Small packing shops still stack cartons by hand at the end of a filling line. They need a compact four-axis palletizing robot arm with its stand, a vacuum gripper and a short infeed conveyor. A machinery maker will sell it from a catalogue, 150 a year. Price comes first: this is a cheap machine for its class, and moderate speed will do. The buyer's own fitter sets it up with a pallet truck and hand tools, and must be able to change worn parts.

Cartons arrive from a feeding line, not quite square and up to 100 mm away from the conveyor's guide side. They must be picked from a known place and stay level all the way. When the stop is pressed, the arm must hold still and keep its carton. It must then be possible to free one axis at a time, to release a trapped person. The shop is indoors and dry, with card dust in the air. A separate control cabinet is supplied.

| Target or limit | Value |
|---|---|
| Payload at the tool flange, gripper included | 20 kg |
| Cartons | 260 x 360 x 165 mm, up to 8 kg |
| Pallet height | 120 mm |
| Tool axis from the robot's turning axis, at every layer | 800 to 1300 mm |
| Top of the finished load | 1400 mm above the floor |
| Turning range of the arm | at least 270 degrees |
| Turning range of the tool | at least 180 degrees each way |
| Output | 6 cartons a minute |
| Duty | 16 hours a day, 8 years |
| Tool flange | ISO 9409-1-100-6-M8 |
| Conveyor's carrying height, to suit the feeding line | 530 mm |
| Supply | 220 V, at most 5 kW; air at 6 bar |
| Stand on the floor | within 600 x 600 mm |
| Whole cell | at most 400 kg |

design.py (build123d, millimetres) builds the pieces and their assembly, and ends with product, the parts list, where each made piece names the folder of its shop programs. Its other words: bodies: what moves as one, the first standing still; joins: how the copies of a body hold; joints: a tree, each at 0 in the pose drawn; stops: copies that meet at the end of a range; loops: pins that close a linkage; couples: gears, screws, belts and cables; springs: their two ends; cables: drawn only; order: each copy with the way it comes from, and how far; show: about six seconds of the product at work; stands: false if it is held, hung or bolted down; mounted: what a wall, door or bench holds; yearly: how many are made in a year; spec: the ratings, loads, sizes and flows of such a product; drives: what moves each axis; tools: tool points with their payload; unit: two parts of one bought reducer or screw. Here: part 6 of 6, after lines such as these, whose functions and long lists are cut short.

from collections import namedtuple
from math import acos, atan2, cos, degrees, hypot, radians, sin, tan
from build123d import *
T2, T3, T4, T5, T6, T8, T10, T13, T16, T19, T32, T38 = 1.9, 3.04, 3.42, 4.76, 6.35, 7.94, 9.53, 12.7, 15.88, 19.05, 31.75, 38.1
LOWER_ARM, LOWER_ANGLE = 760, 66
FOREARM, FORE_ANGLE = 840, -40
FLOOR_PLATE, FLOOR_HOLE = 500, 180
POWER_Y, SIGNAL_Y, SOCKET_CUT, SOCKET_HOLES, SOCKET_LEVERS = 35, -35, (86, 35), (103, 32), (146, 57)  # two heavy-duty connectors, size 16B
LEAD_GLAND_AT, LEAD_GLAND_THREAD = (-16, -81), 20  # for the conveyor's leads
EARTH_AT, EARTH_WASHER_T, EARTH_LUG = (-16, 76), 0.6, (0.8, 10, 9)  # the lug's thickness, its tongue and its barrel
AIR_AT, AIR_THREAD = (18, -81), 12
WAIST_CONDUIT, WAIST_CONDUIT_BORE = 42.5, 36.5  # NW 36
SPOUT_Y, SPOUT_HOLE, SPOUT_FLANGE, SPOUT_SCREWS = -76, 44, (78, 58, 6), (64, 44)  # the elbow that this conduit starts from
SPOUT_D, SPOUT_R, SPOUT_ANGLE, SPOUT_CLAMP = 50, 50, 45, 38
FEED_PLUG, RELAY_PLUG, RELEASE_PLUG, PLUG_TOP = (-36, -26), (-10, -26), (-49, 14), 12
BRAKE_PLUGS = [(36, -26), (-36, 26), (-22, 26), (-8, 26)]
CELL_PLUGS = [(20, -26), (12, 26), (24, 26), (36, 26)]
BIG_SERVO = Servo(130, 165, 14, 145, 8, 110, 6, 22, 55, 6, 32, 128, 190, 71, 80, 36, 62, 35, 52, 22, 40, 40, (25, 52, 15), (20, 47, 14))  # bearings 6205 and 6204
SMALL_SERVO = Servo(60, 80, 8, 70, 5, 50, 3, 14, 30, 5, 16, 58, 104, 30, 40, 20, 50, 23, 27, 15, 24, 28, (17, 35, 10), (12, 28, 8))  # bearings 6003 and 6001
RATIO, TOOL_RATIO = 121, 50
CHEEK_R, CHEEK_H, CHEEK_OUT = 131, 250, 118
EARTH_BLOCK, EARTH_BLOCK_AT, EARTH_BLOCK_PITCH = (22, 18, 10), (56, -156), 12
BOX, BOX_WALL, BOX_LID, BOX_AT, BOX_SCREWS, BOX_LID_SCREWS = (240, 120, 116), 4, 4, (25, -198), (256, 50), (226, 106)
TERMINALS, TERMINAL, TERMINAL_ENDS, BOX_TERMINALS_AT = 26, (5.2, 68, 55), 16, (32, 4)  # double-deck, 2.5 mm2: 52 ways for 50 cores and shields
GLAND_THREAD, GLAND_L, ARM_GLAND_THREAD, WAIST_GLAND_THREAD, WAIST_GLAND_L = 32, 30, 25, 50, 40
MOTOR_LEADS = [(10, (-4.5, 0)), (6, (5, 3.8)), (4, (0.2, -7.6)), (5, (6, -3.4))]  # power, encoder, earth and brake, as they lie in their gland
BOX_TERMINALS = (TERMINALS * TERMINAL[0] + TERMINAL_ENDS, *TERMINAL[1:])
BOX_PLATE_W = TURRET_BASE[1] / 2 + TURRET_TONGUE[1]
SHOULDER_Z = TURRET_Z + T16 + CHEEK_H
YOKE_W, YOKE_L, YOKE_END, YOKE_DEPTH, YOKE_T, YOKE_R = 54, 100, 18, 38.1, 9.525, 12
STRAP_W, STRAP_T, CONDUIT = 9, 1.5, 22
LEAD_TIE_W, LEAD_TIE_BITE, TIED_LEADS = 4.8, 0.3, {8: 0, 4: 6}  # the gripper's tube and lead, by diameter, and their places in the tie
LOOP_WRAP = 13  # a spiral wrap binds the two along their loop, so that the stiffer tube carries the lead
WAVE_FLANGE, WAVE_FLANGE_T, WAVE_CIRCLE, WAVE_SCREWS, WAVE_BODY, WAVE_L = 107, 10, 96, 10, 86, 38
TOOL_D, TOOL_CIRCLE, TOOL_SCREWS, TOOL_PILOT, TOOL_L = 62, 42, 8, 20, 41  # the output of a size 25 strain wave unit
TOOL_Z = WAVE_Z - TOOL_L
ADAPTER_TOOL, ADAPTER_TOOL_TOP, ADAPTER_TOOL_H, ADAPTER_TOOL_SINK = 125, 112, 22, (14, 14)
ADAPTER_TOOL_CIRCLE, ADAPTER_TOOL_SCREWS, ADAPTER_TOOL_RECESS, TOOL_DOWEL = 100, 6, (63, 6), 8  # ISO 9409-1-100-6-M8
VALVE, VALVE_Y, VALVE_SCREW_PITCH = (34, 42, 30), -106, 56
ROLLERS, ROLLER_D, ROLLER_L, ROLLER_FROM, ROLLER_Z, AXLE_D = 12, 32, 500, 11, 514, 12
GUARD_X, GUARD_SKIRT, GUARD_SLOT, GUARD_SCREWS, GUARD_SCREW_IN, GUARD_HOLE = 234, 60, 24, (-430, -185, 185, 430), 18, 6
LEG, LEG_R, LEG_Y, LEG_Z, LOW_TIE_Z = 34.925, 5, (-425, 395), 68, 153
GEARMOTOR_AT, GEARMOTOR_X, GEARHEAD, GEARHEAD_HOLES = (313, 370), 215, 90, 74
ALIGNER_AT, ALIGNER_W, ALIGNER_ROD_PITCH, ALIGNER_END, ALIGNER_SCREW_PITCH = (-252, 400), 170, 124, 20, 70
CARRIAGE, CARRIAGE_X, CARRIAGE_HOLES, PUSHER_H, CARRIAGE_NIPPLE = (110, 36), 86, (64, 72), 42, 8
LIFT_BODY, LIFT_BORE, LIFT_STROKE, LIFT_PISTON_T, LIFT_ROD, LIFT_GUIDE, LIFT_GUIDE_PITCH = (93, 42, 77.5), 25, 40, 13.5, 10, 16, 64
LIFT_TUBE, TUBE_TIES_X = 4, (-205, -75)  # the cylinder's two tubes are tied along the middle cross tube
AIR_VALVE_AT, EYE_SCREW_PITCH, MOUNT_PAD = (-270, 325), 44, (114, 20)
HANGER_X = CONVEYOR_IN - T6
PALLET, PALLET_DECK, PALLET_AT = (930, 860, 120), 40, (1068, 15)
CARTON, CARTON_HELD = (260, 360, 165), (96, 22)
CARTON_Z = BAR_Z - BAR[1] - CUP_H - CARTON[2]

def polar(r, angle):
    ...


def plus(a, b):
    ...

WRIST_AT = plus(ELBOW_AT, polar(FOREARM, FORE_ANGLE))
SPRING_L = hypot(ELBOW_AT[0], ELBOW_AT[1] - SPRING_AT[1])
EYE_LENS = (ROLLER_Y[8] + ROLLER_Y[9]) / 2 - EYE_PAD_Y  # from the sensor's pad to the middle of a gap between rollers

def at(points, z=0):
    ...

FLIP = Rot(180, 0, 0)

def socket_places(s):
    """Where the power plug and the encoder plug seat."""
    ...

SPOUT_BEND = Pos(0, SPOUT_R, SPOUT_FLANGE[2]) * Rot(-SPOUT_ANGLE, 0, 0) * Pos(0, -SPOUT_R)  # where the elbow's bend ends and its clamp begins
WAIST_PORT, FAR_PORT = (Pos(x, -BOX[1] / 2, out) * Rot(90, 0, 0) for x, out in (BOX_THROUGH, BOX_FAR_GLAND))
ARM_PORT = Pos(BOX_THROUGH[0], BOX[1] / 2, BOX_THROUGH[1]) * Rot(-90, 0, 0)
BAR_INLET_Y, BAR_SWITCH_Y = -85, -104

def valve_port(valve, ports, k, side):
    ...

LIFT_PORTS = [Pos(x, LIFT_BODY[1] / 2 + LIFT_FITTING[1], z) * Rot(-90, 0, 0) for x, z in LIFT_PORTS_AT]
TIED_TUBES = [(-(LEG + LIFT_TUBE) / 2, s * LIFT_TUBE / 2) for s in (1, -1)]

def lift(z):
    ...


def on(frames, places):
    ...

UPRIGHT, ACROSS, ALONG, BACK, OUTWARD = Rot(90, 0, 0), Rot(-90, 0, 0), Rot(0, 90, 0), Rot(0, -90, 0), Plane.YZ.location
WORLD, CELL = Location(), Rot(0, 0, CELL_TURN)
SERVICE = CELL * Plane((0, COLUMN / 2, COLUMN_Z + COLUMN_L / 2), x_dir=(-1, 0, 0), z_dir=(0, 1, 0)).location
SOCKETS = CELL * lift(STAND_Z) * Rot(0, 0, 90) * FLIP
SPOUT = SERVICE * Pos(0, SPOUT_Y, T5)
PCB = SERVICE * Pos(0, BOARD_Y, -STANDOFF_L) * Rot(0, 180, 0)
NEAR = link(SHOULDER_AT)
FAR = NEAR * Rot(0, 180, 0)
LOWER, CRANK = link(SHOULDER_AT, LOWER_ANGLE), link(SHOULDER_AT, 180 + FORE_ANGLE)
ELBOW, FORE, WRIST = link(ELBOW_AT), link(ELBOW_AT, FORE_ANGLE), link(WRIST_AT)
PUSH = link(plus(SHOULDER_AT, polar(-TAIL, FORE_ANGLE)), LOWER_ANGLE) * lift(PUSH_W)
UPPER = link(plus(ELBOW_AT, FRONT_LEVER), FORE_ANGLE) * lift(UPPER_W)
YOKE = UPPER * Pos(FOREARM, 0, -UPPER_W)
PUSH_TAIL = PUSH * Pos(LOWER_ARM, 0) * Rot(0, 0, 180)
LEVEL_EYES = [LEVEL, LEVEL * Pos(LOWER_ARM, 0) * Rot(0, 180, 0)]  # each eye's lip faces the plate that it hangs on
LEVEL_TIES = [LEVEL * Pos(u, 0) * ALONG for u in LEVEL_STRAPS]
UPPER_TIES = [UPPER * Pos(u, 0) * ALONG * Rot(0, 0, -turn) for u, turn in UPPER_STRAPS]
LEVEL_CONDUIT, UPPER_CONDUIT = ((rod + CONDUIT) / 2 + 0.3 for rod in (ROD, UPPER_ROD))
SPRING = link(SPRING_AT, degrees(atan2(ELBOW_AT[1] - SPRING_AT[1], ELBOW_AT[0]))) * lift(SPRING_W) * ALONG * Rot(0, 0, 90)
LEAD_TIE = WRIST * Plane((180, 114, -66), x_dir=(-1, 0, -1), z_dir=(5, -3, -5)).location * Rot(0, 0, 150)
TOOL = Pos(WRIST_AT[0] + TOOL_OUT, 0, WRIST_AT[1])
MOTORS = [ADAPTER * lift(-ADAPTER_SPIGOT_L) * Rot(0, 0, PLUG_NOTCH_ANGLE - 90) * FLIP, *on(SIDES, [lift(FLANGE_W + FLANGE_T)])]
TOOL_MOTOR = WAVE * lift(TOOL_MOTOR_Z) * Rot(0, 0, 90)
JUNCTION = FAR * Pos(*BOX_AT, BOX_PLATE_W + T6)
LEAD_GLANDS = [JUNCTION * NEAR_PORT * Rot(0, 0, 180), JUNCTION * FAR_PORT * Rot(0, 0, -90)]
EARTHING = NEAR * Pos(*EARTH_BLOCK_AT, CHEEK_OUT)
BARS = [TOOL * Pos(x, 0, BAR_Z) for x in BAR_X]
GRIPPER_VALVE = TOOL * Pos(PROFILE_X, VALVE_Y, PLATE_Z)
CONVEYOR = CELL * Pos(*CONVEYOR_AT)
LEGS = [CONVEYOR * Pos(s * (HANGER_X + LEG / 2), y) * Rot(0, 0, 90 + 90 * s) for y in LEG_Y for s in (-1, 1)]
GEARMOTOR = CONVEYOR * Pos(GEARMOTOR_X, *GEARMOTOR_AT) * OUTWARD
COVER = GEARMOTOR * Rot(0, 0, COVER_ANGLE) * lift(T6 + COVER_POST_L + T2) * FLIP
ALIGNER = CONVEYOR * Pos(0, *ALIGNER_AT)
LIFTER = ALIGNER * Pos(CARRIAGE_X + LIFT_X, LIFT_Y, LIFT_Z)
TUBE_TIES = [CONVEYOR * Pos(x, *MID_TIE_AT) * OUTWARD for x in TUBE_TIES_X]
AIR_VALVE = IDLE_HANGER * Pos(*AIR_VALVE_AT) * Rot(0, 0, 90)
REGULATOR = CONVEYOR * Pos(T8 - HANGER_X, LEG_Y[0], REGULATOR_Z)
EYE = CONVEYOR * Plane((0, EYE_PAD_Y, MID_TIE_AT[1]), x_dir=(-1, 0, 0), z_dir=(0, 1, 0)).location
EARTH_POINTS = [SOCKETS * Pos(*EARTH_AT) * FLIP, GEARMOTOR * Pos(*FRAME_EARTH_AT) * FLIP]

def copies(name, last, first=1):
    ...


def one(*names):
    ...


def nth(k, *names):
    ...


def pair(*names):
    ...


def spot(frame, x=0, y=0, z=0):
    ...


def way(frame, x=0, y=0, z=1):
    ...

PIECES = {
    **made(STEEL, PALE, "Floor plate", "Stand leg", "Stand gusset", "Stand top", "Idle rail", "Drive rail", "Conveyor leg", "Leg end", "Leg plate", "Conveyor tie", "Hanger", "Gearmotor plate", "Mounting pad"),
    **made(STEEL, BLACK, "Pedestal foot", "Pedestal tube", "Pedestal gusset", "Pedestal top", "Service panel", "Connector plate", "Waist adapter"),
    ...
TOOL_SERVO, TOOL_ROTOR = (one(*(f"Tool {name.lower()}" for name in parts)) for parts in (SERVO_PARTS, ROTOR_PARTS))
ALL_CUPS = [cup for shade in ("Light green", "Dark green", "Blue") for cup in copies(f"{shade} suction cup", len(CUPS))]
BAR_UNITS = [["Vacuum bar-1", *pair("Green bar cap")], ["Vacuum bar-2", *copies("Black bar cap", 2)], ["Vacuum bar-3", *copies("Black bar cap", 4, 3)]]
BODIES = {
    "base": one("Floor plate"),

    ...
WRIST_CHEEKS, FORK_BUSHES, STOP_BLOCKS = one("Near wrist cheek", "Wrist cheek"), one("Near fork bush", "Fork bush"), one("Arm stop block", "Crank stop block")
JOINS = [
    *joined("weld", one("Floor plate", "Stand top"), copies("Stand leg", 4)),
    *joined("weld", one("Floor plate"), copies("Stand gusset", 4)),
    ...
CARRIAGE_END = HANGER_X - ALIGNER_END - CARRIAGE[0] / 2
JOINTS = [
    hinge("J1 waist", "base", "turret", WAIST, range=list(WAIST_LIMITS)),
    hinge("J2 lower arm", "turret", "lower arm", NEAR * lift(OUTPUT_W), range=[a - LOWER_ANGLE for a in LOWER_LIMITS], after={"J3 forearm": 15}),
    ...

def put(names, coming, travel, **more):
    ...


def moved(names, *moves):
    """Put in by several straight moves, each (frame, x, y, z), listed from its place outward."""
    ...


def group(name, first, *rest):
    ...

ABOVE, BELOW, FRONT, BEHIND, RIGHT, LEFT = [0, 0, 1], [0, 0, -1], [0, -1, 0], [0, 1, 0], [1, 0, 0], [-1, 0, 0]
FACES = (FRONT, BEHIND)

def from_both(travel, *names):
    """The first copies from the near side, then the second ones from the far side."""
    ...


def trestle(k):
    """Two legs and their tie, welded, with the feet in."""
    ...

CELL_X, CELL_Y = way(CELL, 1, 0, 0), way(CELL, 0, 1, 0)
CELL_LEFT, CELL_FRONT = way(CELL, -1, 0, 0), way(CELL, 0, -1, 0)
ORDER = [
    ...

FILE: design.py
    group("push rod", "Push tube-1", put("Crank eye-1", way(PUSH, -1, 0, 0), 20), put("Push eye-1", way(PUSH, 1, 0, 0), 20),
          put(one("Crank bearing inner", "Crank bearing outer", "Push bearing inner", "Push bearing outer"), FRONT, 40), put(one("Crank circlip", "Push circlip"), FRONT, 20)),
    moved("@push rod", (NEAR, 0, 0, 34), (PUSH, 0, 160, 0)), put(one("Push pin", "Crank pin cap"), FRONT, 110), put(one("Crank pin screw", "Tail pin screw"), FRONT, 130),
    # the wrist; once the yoke is unpinned, the motor lifts out again the same way
    group("tool motor", TOOL_SERVO + TOOL_ROTOR, put("Tool servo key-1", way(TOOL_MOTOR, 1, 0, 0), 20), put("Tool motor O-ring-1", BELOW, 40), put("Tool motor plate-1", BELOW, 40),
          put(copies("Tool motor screw", 4), ABOVE, 200), put("Wrist O-ring-2", BELOW, 40), put("Wave generator-1", BELOW, 40), put("Generator screw-1", BELOW, 30), put(pair("Tool servo plug"), RIGHT, 20)),
    group("tool reducer", one("Circular spline", "Flexspline", "Cross roller ring", "Tool flange"), put("Wrist O-ring-1", ABOVE, 20)),
    group("wrist", "Wrist floor-1", *(put(cheek, face, 20) for cheek, face in zip(WRIST_CHEEKS, FACES)), put("Wrist wall-1", RIGHT, 20), put("Hose tab-1", RIGHT, 20),
          put("@tool reducer", BELOW, 40), put(copies("Spline screw", WAVE_SCREWS), BELOW, 60), put("@tool motor", ABOVE, 220), put(copies("Motor plate screw", 4), ABOVE, 200)),
    put("@wrist", RIGHT, 120), put("Wrist shaft-1", FRONT, 150), *from_both(20, "Wrist cap"), *from_both(30, "Wrist cap screw"),
    group("upper rod", "Upper tube-1", put("Rod insert-1", way(UPPER, -1, 0, 0), 40), put("Rod insert-2", way(UPPER, 1, 0, 0), 40),
          group("rod end", one("Rod end", "Rod end ball"), put("Rod nut-1", way(UPPER, 1, 0, 0), 45)), put("@rod end", way(UPPER, -1, 0, 0), 40),
          group("yoke", "Yoke-1", put("Yoke bolt-1", way(UPPER, 1, 0, 0), 180), put("Rod nut-3", way(UPPER, -1, 0, 0), 60), put("Rod nut-2", way(UPPER, -1, 0, 0), 40),
                put(one("Yoke bearing inner", "Yoke bearing outer"), FRONT, 20), put("Yoke sleeve-1", BEHIND, 110), put(nth(2, "Yoke bearing inner", "Yoke bearing outer"), BEHIND, 20)),
          put("@yoke", way(UPPER, 1, 0, 0), 40)),
    put("@upper rod", way(UPPER, 0, 1, 0), 80), put("Rod end screw-1", FRONT, 130), put("Yoke pin-1", FRONT, 150),
    put("Far yoke cap-1", BEHIND, 20), put(pair("Far cap screw"), BEHIND, 30), put("Yoke cap-1", FRONT, 20), *from_both(30, "Yoke cap screw"),
    # the balancer
    put("Spring anchor-1", FRONT, 60), put(pair("Anchor screw"), ABOVE, 40),
    put(["Balancer spring-1", *pair("Spring eye ball")], way(LOWER, 0, 1, 0), 70), put("Spring cap screw-1", FRONT, 90), put("Spring eye screw-1", BEHIND, 40),
    {"put": copies("Levelling rod strap", 3) + copies("Upper rod strap", 3) + one("Lead tie"), "in_place": "tied"},
    # the gripper
    put("Tool adapter-1", BELOW, 30), put(copies("Tool screw", TOOL_SCREWS), BELOW, 50),
    group("gripper frame", "Gripper plate-1", put(one("Tool diamond pin", "Centring ring"), ABOVE, 30), put(pair("Gripper profile"), BELOW, 20), put([f"Slot nut-{k}" for k in (2, 4, 6, 8)], BEHIND, 120), put([f"Slot nut-{k}" for k in (1, 3, 5, 7, 10)], FRONT, 120),
          put("Slot nut-9", FRONT, 30), put(copies("Plate screw", 4), ABOVE, 40), put(pair("Gripper rail"), BELOW, 20), put(copies("Rail screw", 4), BELOW, 50), *from_both(20, "Gripper side"),
          put(copies("Side screw", 8), FRONT, 30), put(copies("Side screw", 16, 9), BEHIND, 30), put("Gripper valve-1", ABOVE, 30), put(pair("Gripper valve screw"), ABOVE, 50)),
    put("@gripper frame", BELOW, 50), put(copies("Gripper screw", ADAPTER_TOOL_SCREWS), BELOW, 100), put(copies("Vacuum bar", 3), BELOW, 40), *(put([unit[k] for unit in BAR_UNITS], FACES[k - 1], 20) for k in (1, 2)),
    put(copies("Bar cap screw", 6), FRONT, 30), put(copies("Bar cap screw", 12, 7), BEHIND, 30), put(copies("Bar screw", 12), ABOVE, 90), put("Exhaust silencer-1", RIGHT, 20), put(ALL_CUPS, BELOW, 20),
    # the conveyor
    group("conveyor", "Conveyor tie-3", put("Gearmotor plate-1", CELL_Y, 30), put("Mounting pad-2", CELL_Y, 30), put(["Hanger-1"], CELL_LEFT, 20), put(["Hanger-2"], CELL_X, 20),
          put("Idle rail-1", CELL_LEFT, 20), put("Drive rail-1", CELL_X, 20), *(step for k in (1, 2) for step in (trestle(k), put(f"@trestle {k}", BELOW, 30))),
          put(copies("Leg screw", 8), BELOW, 30),
          *(moved(copies("Leg nut", 2 * k, 2 * k - 1), (leg, 0, 0, 10), (leg, -40, 0, 0)) for k, leg in enumerate(LEGS, 1)), *(put(copy, CELL_LEFT, 25) for copy in nth(2, "Earth lock washer", "Earth lug", "Earth screw")),
          moved(one("Gearmotor", "Gearmotor output"), (CELL, -45, 0, 0), (CELL, 0, 0, 240)), put(copies("Gearmotor washer", 4), CELL_X, 20), put(copies("Gearmotor screw", 4), CELL_X, 110),
          put(pair("Cover standoff"), CELL_X, 8),
          put(one("Aligner cylinder", "Aligner carriage"), ABOVE, 200), put(copies("Aligner screw", 2), CELL_LEFT, 60), put(copies("Aligner screw", 4, 3), CELL_X, 60),
          group("pusher", one("Lift cylinder", "Lift plate"), put(pair("Lift dowel"), CELL_FRONT, 20), put(copies("Lift dowel", 4, 3), ABOVE, 20), put("Pusher tray-1", CELL_FRONT, 20), put(copies("Lift screw", 4), CELL_FRONT, 200)),
          put("@pusher", ABOVE, 230), put(copies("Tray screw", 4), ABOVE, 150), put("Pusher comb-1", ABOVE, 150), put(copies("Comb screw", 4), ABOVE, 150), {"put": pair("Tube tie"), "in_place": "tied"},
          put(one("Aligner valve", "Air regulator"), CELL_X, 60), put(pair("Aligner valve screw", "Regulator screw"), CELL_X, 60), put("Carton sensor-1", CELL_Y, 60), put(pair("Sensor screw"), CELL_Y, 60),
          put(copies("Roller", ROLLERS) + copies("Roller axle", ROLLERS), ABOVE, 70), put(copies("Thread-locked axle screw", ROLLERS), CELL_LEFT, 50), put(copies("Thread-locked axle screw", 2 * ROLLERS, ROLLERS + 1), CELL_X, 50),
          {"put": copies("Roller chain", ROLLERS - 1) + one("Motor chain"), "in_place": "opened"}, put("Motor chain cover-1", way(COVER, -1, 0, 0), 290), put(pair("Cover screw"), CELL_X, 60),
          put("Chain guard-1", ABOVE, 80), put(copies("Guard screw", len(GUARD_SCREWS)), ABOVE, 20), put(copies("Guard nut", len(GUARD_SCREWS)), BELOW, 20)),
    put("@conveyor", CELL_FRONT, 100), put("Pallet-1", CELL_X, 100), put(copies("Carton", 7, 2), ABOVE, 30), put("Carton-1", BELOW, 30),
]


def leaves(body, place):
    return [(body, place.position, Vector(way(place)))]


def enters(body, place):
    return [(body, place.position, -Vector(way(place)))]


def via(body, frame, *points):
    return [(body, (frame * Pos(*point)).position, None) for point in points]


def tied(body, ties, high):
    return [point for tie in ties for point in leaves(body, tie * Pos(0, high))]


def cable(d, finish, *runs):
    """Where a point has no direction, the cable takes that of the arc through it and its neighbours."""
    points, through = sum(runs, []), []
    for k, (body, here, heading) in enumerate(points):
        if heading is None:
            back, on = here - points[k - 1][1], points[k + 1][1] - here
            heading = back * (on.length / back.length) + on * (back.length / on.length)
        through.append([body, [round(v, 2) for v in here], [round(v, 4) for v in heading.normalized()]])
    return {"d": d, "finish": finish, "through": through}


def plug_ends(motor, s):
    return [motor * place * lift(s.plug_l) for place in socket_places(s)]


def inward(point):
    """The inner mouth of a fitting in the connector plate."""
    return SOCKETS * Pos(*point, T5 - 8) * FLIP


def pins(connector, x, y=0):
    return SOCKETS * Pos(x, connector + y, T5 - 18) * FLIP


def header(point):
    return PCB * Pos(*point, PLUG_TOP)


def motor_inlets(k):
    """Where power, encoder, earth and brake enter a shoulder motor."""
    r = BIG_SERVO.body / 2
    return [*plug_ends(MOTORS[k], BIG_SERVO), MOTORS[k] * Rot(0, 0, -12) * Pos(0, -r, 100) * UPRIGHT, MOTORS[k] * Pos(0, r, 57) * ACROSS]


def near_leads():
    """From the terminals through the box's back, across the turret and out through the near cheek's window; the earth lead goes by the cheek's earth block."""
    loops = [[(46, -192, 200), (14, -176, 290)], [(50, -182, 190), (38, -156, 270), (14, -138, 350)], [(41, -182, 154), (21, -167, 147)],
             [(74, -176, 172), (84, -125, 198), (80, -60, 205), (78, 20, 210), (58, 74, 218), (22, 92, 228)]]
    power, encoder, earth, brake = motor_inlets(1)
    leads = []
    for (d, hole), loop, end, row in zip(MOTOR_LEADS, loops, (power, encoder, EARTHING * Pos(-EARTH_BLOCK[0] / 2, 0, 5) * BACK, brake), (0, -14, 26, 12)):
        mouth = LEAD_GLANDS[0] * Pos(*hole, -8)
        terminal = JUNCTION * Pos(BOX_TERMINALS_AT[0] - BOX_TERMINALS[0] / 2, BOX_TERMINALS_AT[1] + row, 48) * BACK
        leads.append(cable(d, EARTH if d == 4 else RUBBER, leaves("turret", terminal), leaves("turret", mouth), leaves("turret", mouth * lift(BOX_PLATE_W + CHEEK_OUT + 20)),
                           via("turret", NEAR, *loop), enters("turret", end)))
    return [*leads, cable(4, EARTH, leaves("turret", EARTHING * lift(EARTH_BLOCK[2])), via("turret", NEAR, (58, -170, 190), (42, -180, 252), (6, -166, 286), (-16, -120, 280)), enters("turret", earth))]


def far_leads():
    """From the terminals through the box's bottom, and in a loop up to the far motor."""
    loops = [[(-22, -334, 282), (-6, -260, 353)], [(-26, -352, 304), (-8, -250, 382)], [(-44, -326, 268), (-44, -270, 322), (-32, -150, 318), (-20, -108, 286)],
             [(-44, -322, 223), (-58, -326, 268), (-56, -250, 320), (-86, -120, 318), (-80, 10, 268), (-58, 76, 242), (-22, 94, 236)]]
    under_terminals = BOX[1] / 2 + BOX_TERMINALS_AT[1] - BOX_TERMINALS[1] / 2
    return [cable(d, EARTH if d == 4 else RUBBER, *(leaves("turret", LEAD_GLANDS[1] * Pos(*hole, z)) for z in (-under_terminals, 22)), via("turret", FAR, *loop), enters("turret", end))
            for (d, hole), loop, end in zip(MOTOR_LEADS, loops, motor_inlets(2))]


def to_terminal(d, finish, port, place, end):
    """From its place in a conduit's mouth, in one round bend onto the front of the terminals."""
    start, tip = JUNCTION * port * FLIP * Pos(*place, 8), (JUNCTION * Pos(*end, BOX_WALL + BOX_TERMINALS[2])).position
    first, chord = Vector(way(start)), (tip - start.position).normalized()
    return cable(d, finish, leaves("turret", start), [("turret", tip, chord * (2 * first.dot(chord)) - first)])


def into_conduit(place):
    """Through the elbow on the service panel, to that place in the waist conduit."""
    return leaves("base", SPOUT * Pos(*place, SPOUT_FLANGE[2])) + leaves("base", SPOUT * SPOUT_BEND * Pos(*place))


def over_board(plug, place, depth=48):
    """From a plug on the board, straight down over its parts to the elbow."""
    a, b = ((SERVICE.inverse() * end).position for end in (header(plug), SPOUT * Pos(*place, -20)))
    angle = degrees(atan2(b.Y - a.Y, b.X - a.X))
    bends = [Pos(*plus((p.X, p.Y), polar(s * (depth + p.Z), angle)), -depth) for p, s in ((a, 1), (b, -1))]
    return leaves("base", header(plug)) + [("base", (SERVICE * bend).position, Vector(way(SERVICE, *polar(1, angle), 0))) for bend in bends] + leaves("base", SERVICE * Pos(b))

def through_gland(place, end, high):
    """On through the connector plate's gland, and over to a connector."""
    x, y = plus(LEAD_GLAND_AT, place)
    pin = (SOCKETS.inverse() * end).position
    return enters("base", SOCKETS * Pos(x, y, T5 + 24)) + leaves("base", inward((x, y))) + via("base", SOCKETS, ((x + pin.X) / 2, (y + pin.Y) / 2, -high)) + enters("base", end)


def floor_lead(d, finish, start, drop, lane, end):
    """A lead from the conveyor over its far tie, onto the floor plate, and up between the stand's legs."""
    return cable(d, finish, leaves("base", start), via("base", CONVEYOR, *drop), leaves("base", CONVEYOR * Pos(-180 - lane, LEG_Y[1], LOW_TIE_Z + (LEG + d) / 2 + 0.5) * ACROSS),
                 via("base", CELL, (-110 - lane, -540, 90)), leaves("base", CELL * Pos(-54 - lane, -FLOOR_PLATE / 2 + 20, T16 + d / 2 + 0.5) * ACROSS),
                 via("base", CELL, (-62 - lane * 0.8, lane - 60, 130)), end)


def in_wrap(out=0):
    """Along the gripper's loop, so far outward of the wrap's middle."""
    return [("gripper", (WRIST * Pos(*point) * Pos(out, 0)).position, Vector(way(WRIST, *heading))) for point, heading in TOOL_LOOP]


def lift_tube(k):
    """From a port of the aligner's valve along hanger and cross tube, and in a free bow to the comb's cylinder."""
    branch = valve_port(AIR_VALVE, 2, k, 1) * lift(18 - 6 * k) * BACK
    along = [CONVEYOR * Pos(x, y, z - 6 * k) * ACROSS for x, y, z in ((-244, -236, 368), (-258, -120, 332), (-258, 98, 304))]
    return cable(LIFT_TUBE, TUBE, *(leaves("base", place) for place in [branch, *along, *on(TUBE_TIES, at([TIED_TUBES[k]]))]),
                 via("base", CONVEYOR, (60, 130, 312 - 10 * k)), via("aligner", CONVEYOR, (150, 50, 356 - 34 * k)), enters("aligner", LIFTER * LIFT_PORTS[k]))


def from_conduit(d, finish, dx, dy, *runs):
    """A lead that leaves the arm's conduit and passes over the yoke."""
    return cable(d, finish, leaves("upper rod", CONDUIT_END * Pos(dx, dy)), *runs)


RUBBER, EARTH, TUBE = "black rubber", "green-yellow plastic", "#cfd2c8 plastic"
WAIST_PLUGS, TOOL_PLUGS = plug_ends(MOTORS[0], BIG_SERVO), plug_ends(TOOL_MOTOR, SMALL_SERVO)
CONDUIT_END = UPPER * Pos(FOREARM - YOKE_L - 4, 31, -10) * ALONG
EARTH_BARRELS = on(EARTH_POINTS, [Pos(-EARTH_LUG[1], 0, EARTH_WASHER_T + EARTH_LUG[2])])
AIR_OUTLET = REGULATOR * Pos(35, 14, -21) * Rot(-90, 0, 0)  # two tubes leave it, by a Y-piece that isn't drawn
BAR_SWITCHES = on(BARS, [Pos(0, BAR_SWITCH_Y, 8)])
BAR_INLETS = on(BARS, [Pos(0, BAR_INLET_Y, 12)])
# The waist conduit's leads fill 36 % of its bore. Each with its diameter, its place there, where it starts, and its terminals in the junction box:
# power to both shoulder motors and the tool motor, earth, their three encoders, and the gripper's lead; then their brakes and back-up from the board
TRUNK = [(d, finish, place, leaves("base", pins(*start)), end) for d, finish, place, start, end in (
    (10, RUBBER, (-4, -10), (POWER_Y, 32, -7), (-36, 14)), (10, RUBBER, (-11, -1), (POWER_Y, 22, 7), (-32, -16)), (6, RUBBER, (-2, 1), (POWER_Y, 10, -7), (4, 20)),
    (4, EARTH, (-12, 7), (POWER_Y, 2, 7), (-12, -24)), (6, RUBBER, (5, -12), (SIGNAL_Y, 34, 8), (98, 24)), (6, RUBBER, (5, -5), (SIGNAL_Y, 24, 8), (84, 14)),
    (5, RUBBER, (12, -8), (SIGNAL_Y, 32, -7), (98, -22)), (4, RUBBER, (13, -2), (SIGNAL_Y, 22, -7), (78, -24)))]
TRUNK += [(3, RUBBER, place, over_board(plug, place), (56 - 10 * k, -20)) for k, plug in enumerate(BRAKE_PLUGS[1:] + CELL_PLUGS[1:]) for place in [(8.25 - 3.3 * k, 12)]]
TRUNK_AIR = (7, 4)
# The wrapped part of the gripper's loop stands out behind the wrist: its points, each with its direction
TOOL_LOOP = [((304, -22, -322), (1, -3, -3)), ((313, -83, -334), (0, -5, 2)), ((308, -118, -282), (-1, 0, 8)), ((278, -100, -50), (-1, 1, 10))]

# Supply rails, all from the control cabinet (left out), which holds their breakers. Through the base connector, on 40 A pins:
#   servo power, 3 x 220 V from four drivers: 7.5 A rated and 22 A peak to each large motor (2.5 mm2), 2.8 A and 8.4 A to the tool motor (0.75 mm2), each with its earth core;
#   conveyor, 220 V 0.9 A from its own contactor, with an earth core that goes on to the frame.
# Through the signal connector, on 10 A pins:
#   encoders, 5 V 0.2 A each from their drivers on shielded pairs, and 3.6 V back-up from the cell on the brake and battery board, fused at 100 mA;
#   brakes, 24 V 2.7 A from the cabinet's brake contactor, fused at 4 A on that board. Each brake is fed from there through its own driver's relay,
#     and a 33 V suppressor quenches its coil. The tool motor's brake pair lies in its power lead;
#   brake release, 24 V 0.9 A on its own pair from ahead of that contactor, fused at 1.5 A on the board. From there a hold-to-run key feeds each brake past
#     contactor and relay, so one axis at a time can be freed with the stop pressed, once the arm is slung;
#   inputs and gripper, 24 V 1 A: gripper valve with the three vacuum switches, the aligner's position sensors, and carton sensor;
#   aligner valve, 24 V 0.1 A from the stop circuit's contactor.
# The cabinet's stop button drops the drivers' main contactor, the conveyor's, the brakes' and the aligner's, whose valve then centres and lets the air out of
# both sides of its two cylinders. The gripper's valve stays fed, so the carton stays on.
# The works' air, 6 bar, enters the regulator's free port. One 8 mm tube runs from there to the gripper's valve block.
# The waist motor is wired in the pedestal. The rest runs in the waist conduit to the junction box, and from there to the
# shoulder motors, and in the arm conduit to the tool motor and the gripper. What lies inside the two conduits isn't drawn
CABLES = [
    # in the pedestal
    cable(10, RUBBER, leaves("base", pins(POWER_Y, -12, 7)), via("base", CELL, (62, 22, 509), (97, 83, 544), (102, 102, 605)), enters("base", WAIST_PLUGS[0])),
    cable(6, RUBBER, leaves("base", pins(SIGNAL_Y, 2, 8)), via("base", CELL, (16, 17, 516), (77, 76, 517), (75, 97, 549)), enters("base", WAIST_PLUGS[1])),
    cable(3, EARTH, leaves("base", pins(POWER_Y, -30, 7)), via("base", SOCKETS, (-28, 59, -30)), enters("base", EARTH_BARRELS[0])),
    *(cable(d, finish, start, into_conduit(place)) for d, finish, place, start, _ in TRUNK),
    cable(8, TUBE, leaves("base", inward(AIR_AT)), via("base", CELL, (-42, 44, 516)), into_conduit(TRUNK_AIR)),
    *(cable(d, RUBBER, leaves("base", pins(SIGNAL_Y, *pin)), via("base", CELL, *route), enters("base", header(plug))) for d, pin, route, plug in (
        (4, (6, -8), [(-50, 24, 528), (-44, 62, 588)], FEED_PLUG), (5.5, (-6, 0), [(-33, 16, 506), (-42, 60, 580)], RELAY_PLUG), (4, (-4, -11), [(-62, 20, 540), (-56, 60, 626)], RELEASE_PLUG))),
    cable(3, RUBBER, leaves("base", header(BRAKE_PLUGS[0])), via("base", SERVICE, (-42, -6, -35), (-75, -23, -33), (-87, -4, -26)), enters("base", WAIST_PLUGS[0] * Pos(0, 7))),
    cable(3, RUBBER, leaves("base", header(CELL_PLUGS[0])), via("base", SERVICE, (-34, -14, -40), (-51, -26, -30), (-88, -27, -24)), enters("base", WAIST_PLUGS[1] * Pos(0, 6))),
    # round the waist: 1 m of polyurethane conduit, sold for moving bends of 70 mm. Its two swivelling clamps lie one over the other near the middle of the range,
    # and the elbow bows it out from the pedestal, so that it follows the whole range free of pedestal and stand, with bends of 85 mm or more
    cable(WAIST_CONDUIT, RUBBER, *(leaves("base", SPOUT * SPOUT_BEND * lift(z)) for z in (0, SPOUT_CLAMP)), via("base", WORLD, (-13, 281, 614), (1, 376, 602), (-14, 453, 548), (-81, 472, 479)),
          via("turret", WORLD, (-149, 417, 459), (-175, 340, 500), (-156, 295, 590), (-113, 283, 679), (-79, 272, 769)), *(enters("turret", JUNCTION * WAIST_PORT * lift(z)) for z in (WAIST_GLAND_L, -8))),
    # in the junction box and on to the shoulder motors
    *(to_terminal(d, finish, WAIST_PORT, place, end) for d, finish, place, _, end in TRUNK),
    *(to_terminal(d, RUBBER, ARM_PORT, place, end) for d, place, end in ((6, (-4.5, -2), (-4, 34)), (5, (4.5, -3), (66, 34)), (4, (0, -6), (32, 30)))),
    cable(8, TUBE, leaves("turret", JUNCTION * WAIST_PORT * FLIP * Pos(*TRUNK_AIR, 8)), leaves("turret", JUNCTION * ARM_PORT * Pos(0, -4, -8))),
    *near_leads(), *far_leads(),
    # up the rods; its tightest turns are over the 45 mm that such conduit is sold for
    cable(CONDUIT, RUBBER, leaves("turret", JUNCTION * ARM_PORT * lift(-8)), leaves("turret", JUNCTION * ARM_PORT * lift(GLAND_L)), via("turret", WORLD, (-100, 256, 1136), (-190, 196, 1198), (-231, 128, 1266), (-215, 97, 1330)),
          tied("levelling rod", LEVEL_TIES, LEVEL_CONDUIT), via("levelling rod", WORLD, (56, 150, 1854), (132, 222, 1800), (242, 242, 1676)),
          via("upper rod", WORLD, (330, 236, 1650), (412, 220, 1718), (436, 196, 1840), (452, 130, 1910)),
          tied("upper rod", UPPER_TIES[:1], UPPER_CONDUIT), via("upper rod", UPPER, (215, 18, -25), (300, 28, -19)), tied("upper rod", UPPER_TIES[1:], UPPER_CONDUIT), leaves("upper rod", CONDUIT_END)),
    # to the wrist and the gripper. The tool motor's two leads loop out sideways, which is their slack as the forearm rises;
    # from their tie, the gripper's lead and its 8 x 5 polyurethane tube hang free for 0.9 and 0.85 m, and wind round the reducer as the tool turns
    from_conduit(6, RUBBER, -4, 3, via("wrist", WRIST, (134, 152, 20), (192, 120, 40), (208, 82, 24)), enters("wrist", TOOL_PLUGS[0])),
    from_conduit(5, RUBBER, 4, 3, via("wrist", WRIST, (134, 156, 14), (184, 137, 38), (200, 108, 27)), enters("wrist", TOOL_PLUGS[1])),
    from_conduit(4, RUBBER, -4, -4, via("wrist", WRIST, (134, 144, -30)), tied("wrist", [LEAD_TIE], TIED_LEADS[4]), via("wrist", WRIST, (256, 72, -170)), in_wrap(4),
                 via("gripper", WRIST, (256, -68, 46), (222, -60, 90)), enters("gripper", GRIPPER_VALVE * lift(VALVE[2]))),
    from_conduit(8, TUBE, 3.5, -3.5, via("wrist", WRIST, (134, 143, -42)), tied("wrist", [LEAD_TIE], TIED_LEADS[8]), via("wrist", WRIST, (241, 70, -190)), in_wrap(-2),
                 via("gripper", WRIST, (272, -106, 40), (260, -111, 78)), enters("gripper", valve_port(GRIPPER_VALVE, 3, 2, 1))),
    cable(LOOP_WRAP, "clear", in_wrap()),
    cable(6, TUBE, leaves("gripper", valve_port(GRIPPER_VALVE, 3, 1, -1)), via("gripper", TOOL, (0, -104, -94), (-60, -98, -86), (-122, -90, -106), (-146, -85, -148)), enters("gripper", BAR_INLETS[0])),
    cable(6, TUBE, leaves("gripper", valve_port(GRIPPER_VALVE, 3, 2, -1)), via("gripper", TOOL, (5, -87, -130)), enters("gripper", BAR_INLETS[1])),
    cable(6, TUBE, leaves("gripper", valve_port(GRIPPER_VALVE, 3, 1, 1)), via("gripper", TOOL, (190, -110, -122), (236, -104, -158), (252, -72, -184), (234, -44, -168), (200, -56, -138), (172, -80, -146)), enters("gripper", BAR_INLETS[2])),
    # from each bar's vacuum switch to the valve block
    *(cable(3, RUBBER, leaves("gripper", switch), via("gripper", TOOL, *route), enters("gripper", GRIPPER_VALVE * Pos(side * VALVE[0] * 0.35, y, 0.8 * VALVE[2]) * Rot(0, 90 * side, 0)))
      for switch, side, y, route in zip(BAR_SWITCHES, (-1, -1, 1), (-14, 0, 0), ([(-140, -112, -140), (-108, -118, -112), (0, -120, -102)], [(6, -110, -130)], [(158, -114, -130)]))),
    # the conveyor's motor, sensor, valve and air
    floor_lead(7, RUBBER, GEARMOTOR * lift(-195) * FLIP, [(-60, 300, 335), (-150, 305, 225)], 0, through_gland((0, 3.5), pins(POWER_Y, -22, -7), 62)),
    cable(3, EARTH, leaves("base", EARTH_BARRELS[1]), via("base", GEARMOTOR, (-72, -30, -38)), enters("base", GEARMOTOR * Pos(-GEARHEAD / 2, -20, -50) * BACK)),
    floor_lead(4, RUBBER, EYE * Pos(0, -16, EYE_LENS) * UPRIGHT, [(-45, 235, 228), (-160, 305, 190)], 14, through_gland((-4.5, -2), pins(SIGNAL_Y, -34, 6), 36)),
    floor_lead(4, RUBBER, AIR_VALVE * lift(VALVE[2]), [(-220, -245, 305), (-250, -110, 268), (-254, 80, 245), (-226, 270, 195)], 24, through_gland((-1.5, -5.5), pins(SIGNAL_Y, -30, 12), 44)),
    floor_lead(8, TUBE, AIR_OUTLET, [(-244, -250, 246), (-262, 20, 232), (-240, 270, 192)], 38, enters("base", SOCKETS * Pos(*AIR_AT, T5 + 22))),
    cable(3, RUBBER, leaves("base", ALIGNER * Pos(ALIGNER_END / 2 - HANGER_X, 52, -CARRIAGE[1] / 2) * FLIP), via("base", CONVEYOR, (-252, -212, 345)),
          enters("base", AIR_VALVE * Pos(0, 1 - VALVE[1] / 2, 0.8 * VALVE[2]) * UPRIGHT)),
    cable(6, TUBE, leaves("base", AIR_OUTLET), via("base", CONVEYOR, (-246, -350, 260), (-262, -298, 264)), enters("base", valve_port(AIR_VALVE, 2, 1, -1))),
    *(cable(6, TUBE, leaves("base", port), leaves("base", port * lift(ALIGNER_AT[1] - CARRIAGE[1] / 2 - AIR_VALVE_AT[1] - VALVE[0] / 2 - 10))) for k in (0, 1) for port in [valve_port(AIR_VALVE, 2, k, 1)]),
    # The comb's cylinder branches off those two tubes, so it rises as the carriage sets out to push, and sinks as it returns. The two Y-pieces aren't drawn
    *(lift_tube(k) for k in (0, 1)),
]


def reach(out, level):
    """The arm's axes when the tool has moved out so far, and the carton hangs just over that level."""
    x, z = WRIST_AT[0] + out, level + 2 - CARTON_Z - SHOULDER_Z
    span = hypot(x, z)
    lower = degrees(atan2(z, x) + acos((LOWER_ARM ** 2 + span ** 2 - FOREARM ** 2) / (2 * LOWER_ARM * span)))
    elbow = polar(LOWER_ARM, lower)
    return {"J2 lower arm": round(lower - LOWER_ANGLE, 2), "J3 forearm": round(degrees(atan2(z - elbow[1], x - elbow[0])) - FORE_ANGLE, 2)}


product = {
    "name": "Four-axis palletizing robot arm with vacuum gripper and infeed conveyor",
    "yearly": 150,
    "pieces": PIECES,
    "bodies": BODIES,
    "joins": JOINS,
    "joints": JOINTS,
    "loops": [
        {"between": ["push rod", "forearm"], "at": spot(PUSH_TAIL), "axis": way(NEAR)},
        {"between": ["levelling rod", "triangle"], "at": spot(LEVEL_EYES[1]), "axis": way(NEAR)},
        {"between": ["upper rod", "wrist"], "at": spot(YOKE), "axis": way(NEAR)},
    ],
    "couples": [
        {"follows": "waist motor", "drive": "J1 waist", "ratio": RATIO, "between": one("Waist input gear", "Waist reducer output"), "unit": True},
        {"follows": "shoulder motor", "drive": "J2 lower arm", "ratio": RATIO, "between": nth(1, "Arm input gear", "Arm reducer output"), "unit": True},
        {"follows": "crank motor", "drive": "J3 forearm", "ratio": RATIO, "between": nth(2, "Arm input gear", "Arm reducer output"), "unit": True},
        {"follows": "tool motor", "drive": "J4 tool", "ratio": -TOOL_RATIO, "between": one("Wave generator", "Flexspline"), "unit": True},
        {"follows": f"roller {ROLLERS}", "drive": "conveyor", "between": [f"Roller-{ROLLERS}", "Gearmotor output-1"], "belt": "Motor chain-1"},
        *({"follows": f"roller {k}", "drive": f"roller {k + 1}", "between": [f"Roller-{k}", f"Roller-{k + 1}"], "belt": f"Roller chain-{k}"} for k in range(ROLLERS - 1, 0, -1)),
    ],
    "stops": [{"joint": "aligner", "at": end - CARRIAGE_X, "between": one("Aligner carriage", "Aligner cylinder")} for end in (-CARRIAGE_END, CARRIAGE_END)]
    + [{"joint": "comb lift", "at": end, "between": one("Lift plate", "Lift cylinder")} for end in (0, LIFT_STROKE)],
    "springs": [{"copy": "Balancer spring-1", "from": ["turret", spot(SPRING)], "to": ["lower arm", spot(SPRING, z=SPRING_L)]}],
    "drives": [
        {"joint": "J1 waist", "by": nth(1, "Servo stator", "Servo rotor"), "rated": 400, "peak": 1000, "speed": 120, "brake": True},
        {"joint": "J2 lower arm", "by": nth(2, "Servo stator", "Servo rotor"), "rated": 690, "peak": 1900, "speed": 100, "brake": True},
        {"joint": "J3 forearm", "by": nth(3, "Servo stator", "Servo rotor"), "rated": 690, "peak": 1900, "speed": 110, "brake": True},
        {"joint": "J4 tool", "by": one("Tool servo stator", "Tool servo rotor"), "rated": 40, "peak": 100, "speed": 250, "brake": True},
        {"joint": "conveyor", "by": one("Gearmotor", "Gearmotor output"), "rated": 8, "peak": 12, "speed": 540},
        {"joint": "aligner", "by": one("Aligner cylinder", "Aligner carriage"), "rated": 230, "peak": 290, "speed": 400},
        {"joint": "comb lift", "by": one("Lift cylinder", "Lift plate"), "rated": 200, "peak": 245, "speed": 400},
    ],
    "tools": [{"on": "Tool adapter-1", "at": spot(TOOL, z=TOOL_Z - ADAPTER_TOOL_H), "payload_kg": 20}],
    "cables": CABLES,
    "order": ORDER,
    "show": [
        {"move": {"J1 waist": -82.6, "J4 tool": -2.4, "conveyor": 360, "aligner": -CARRIAGE_END - CARRIAGE_X}, "seconds": 1.3},
        {"move": {**reach(-88, ROLLER_Z + ROLLER_D / 2), "comb lift": LIFT_STROKE}, "seconds": 0.8},
        {"move": {**reach(-100, 1250), "aligner": 0}, "seconds": 1},
        {"move": {"J1 waist": 5, "J4 tool": 90, "conveyor": 720, "comb lift": 0}, "seconds": 1.3},
        {"move": reach(0, PALLET[2] + CARTON[2]), "seconds": 1.1},
        {"move": {"J1 waist": 0, "J2 lower arm": 0, "J3 forearm": 0, "J4 tool": 0}, "seconds": 1},
    ],
    "stands": False,
    # The stand is held by eight M16 floor anchors, which aren't drawn. The conveyor only stands on its feet by its weight
    "mounted": one("Floor plate") + copies("Levelling foot", 4),
    "spec": {"grams": 358000, "volts": 220, "watts": 5000, "mates": [["Tool adapter-1", "PCD 100"]]},
}
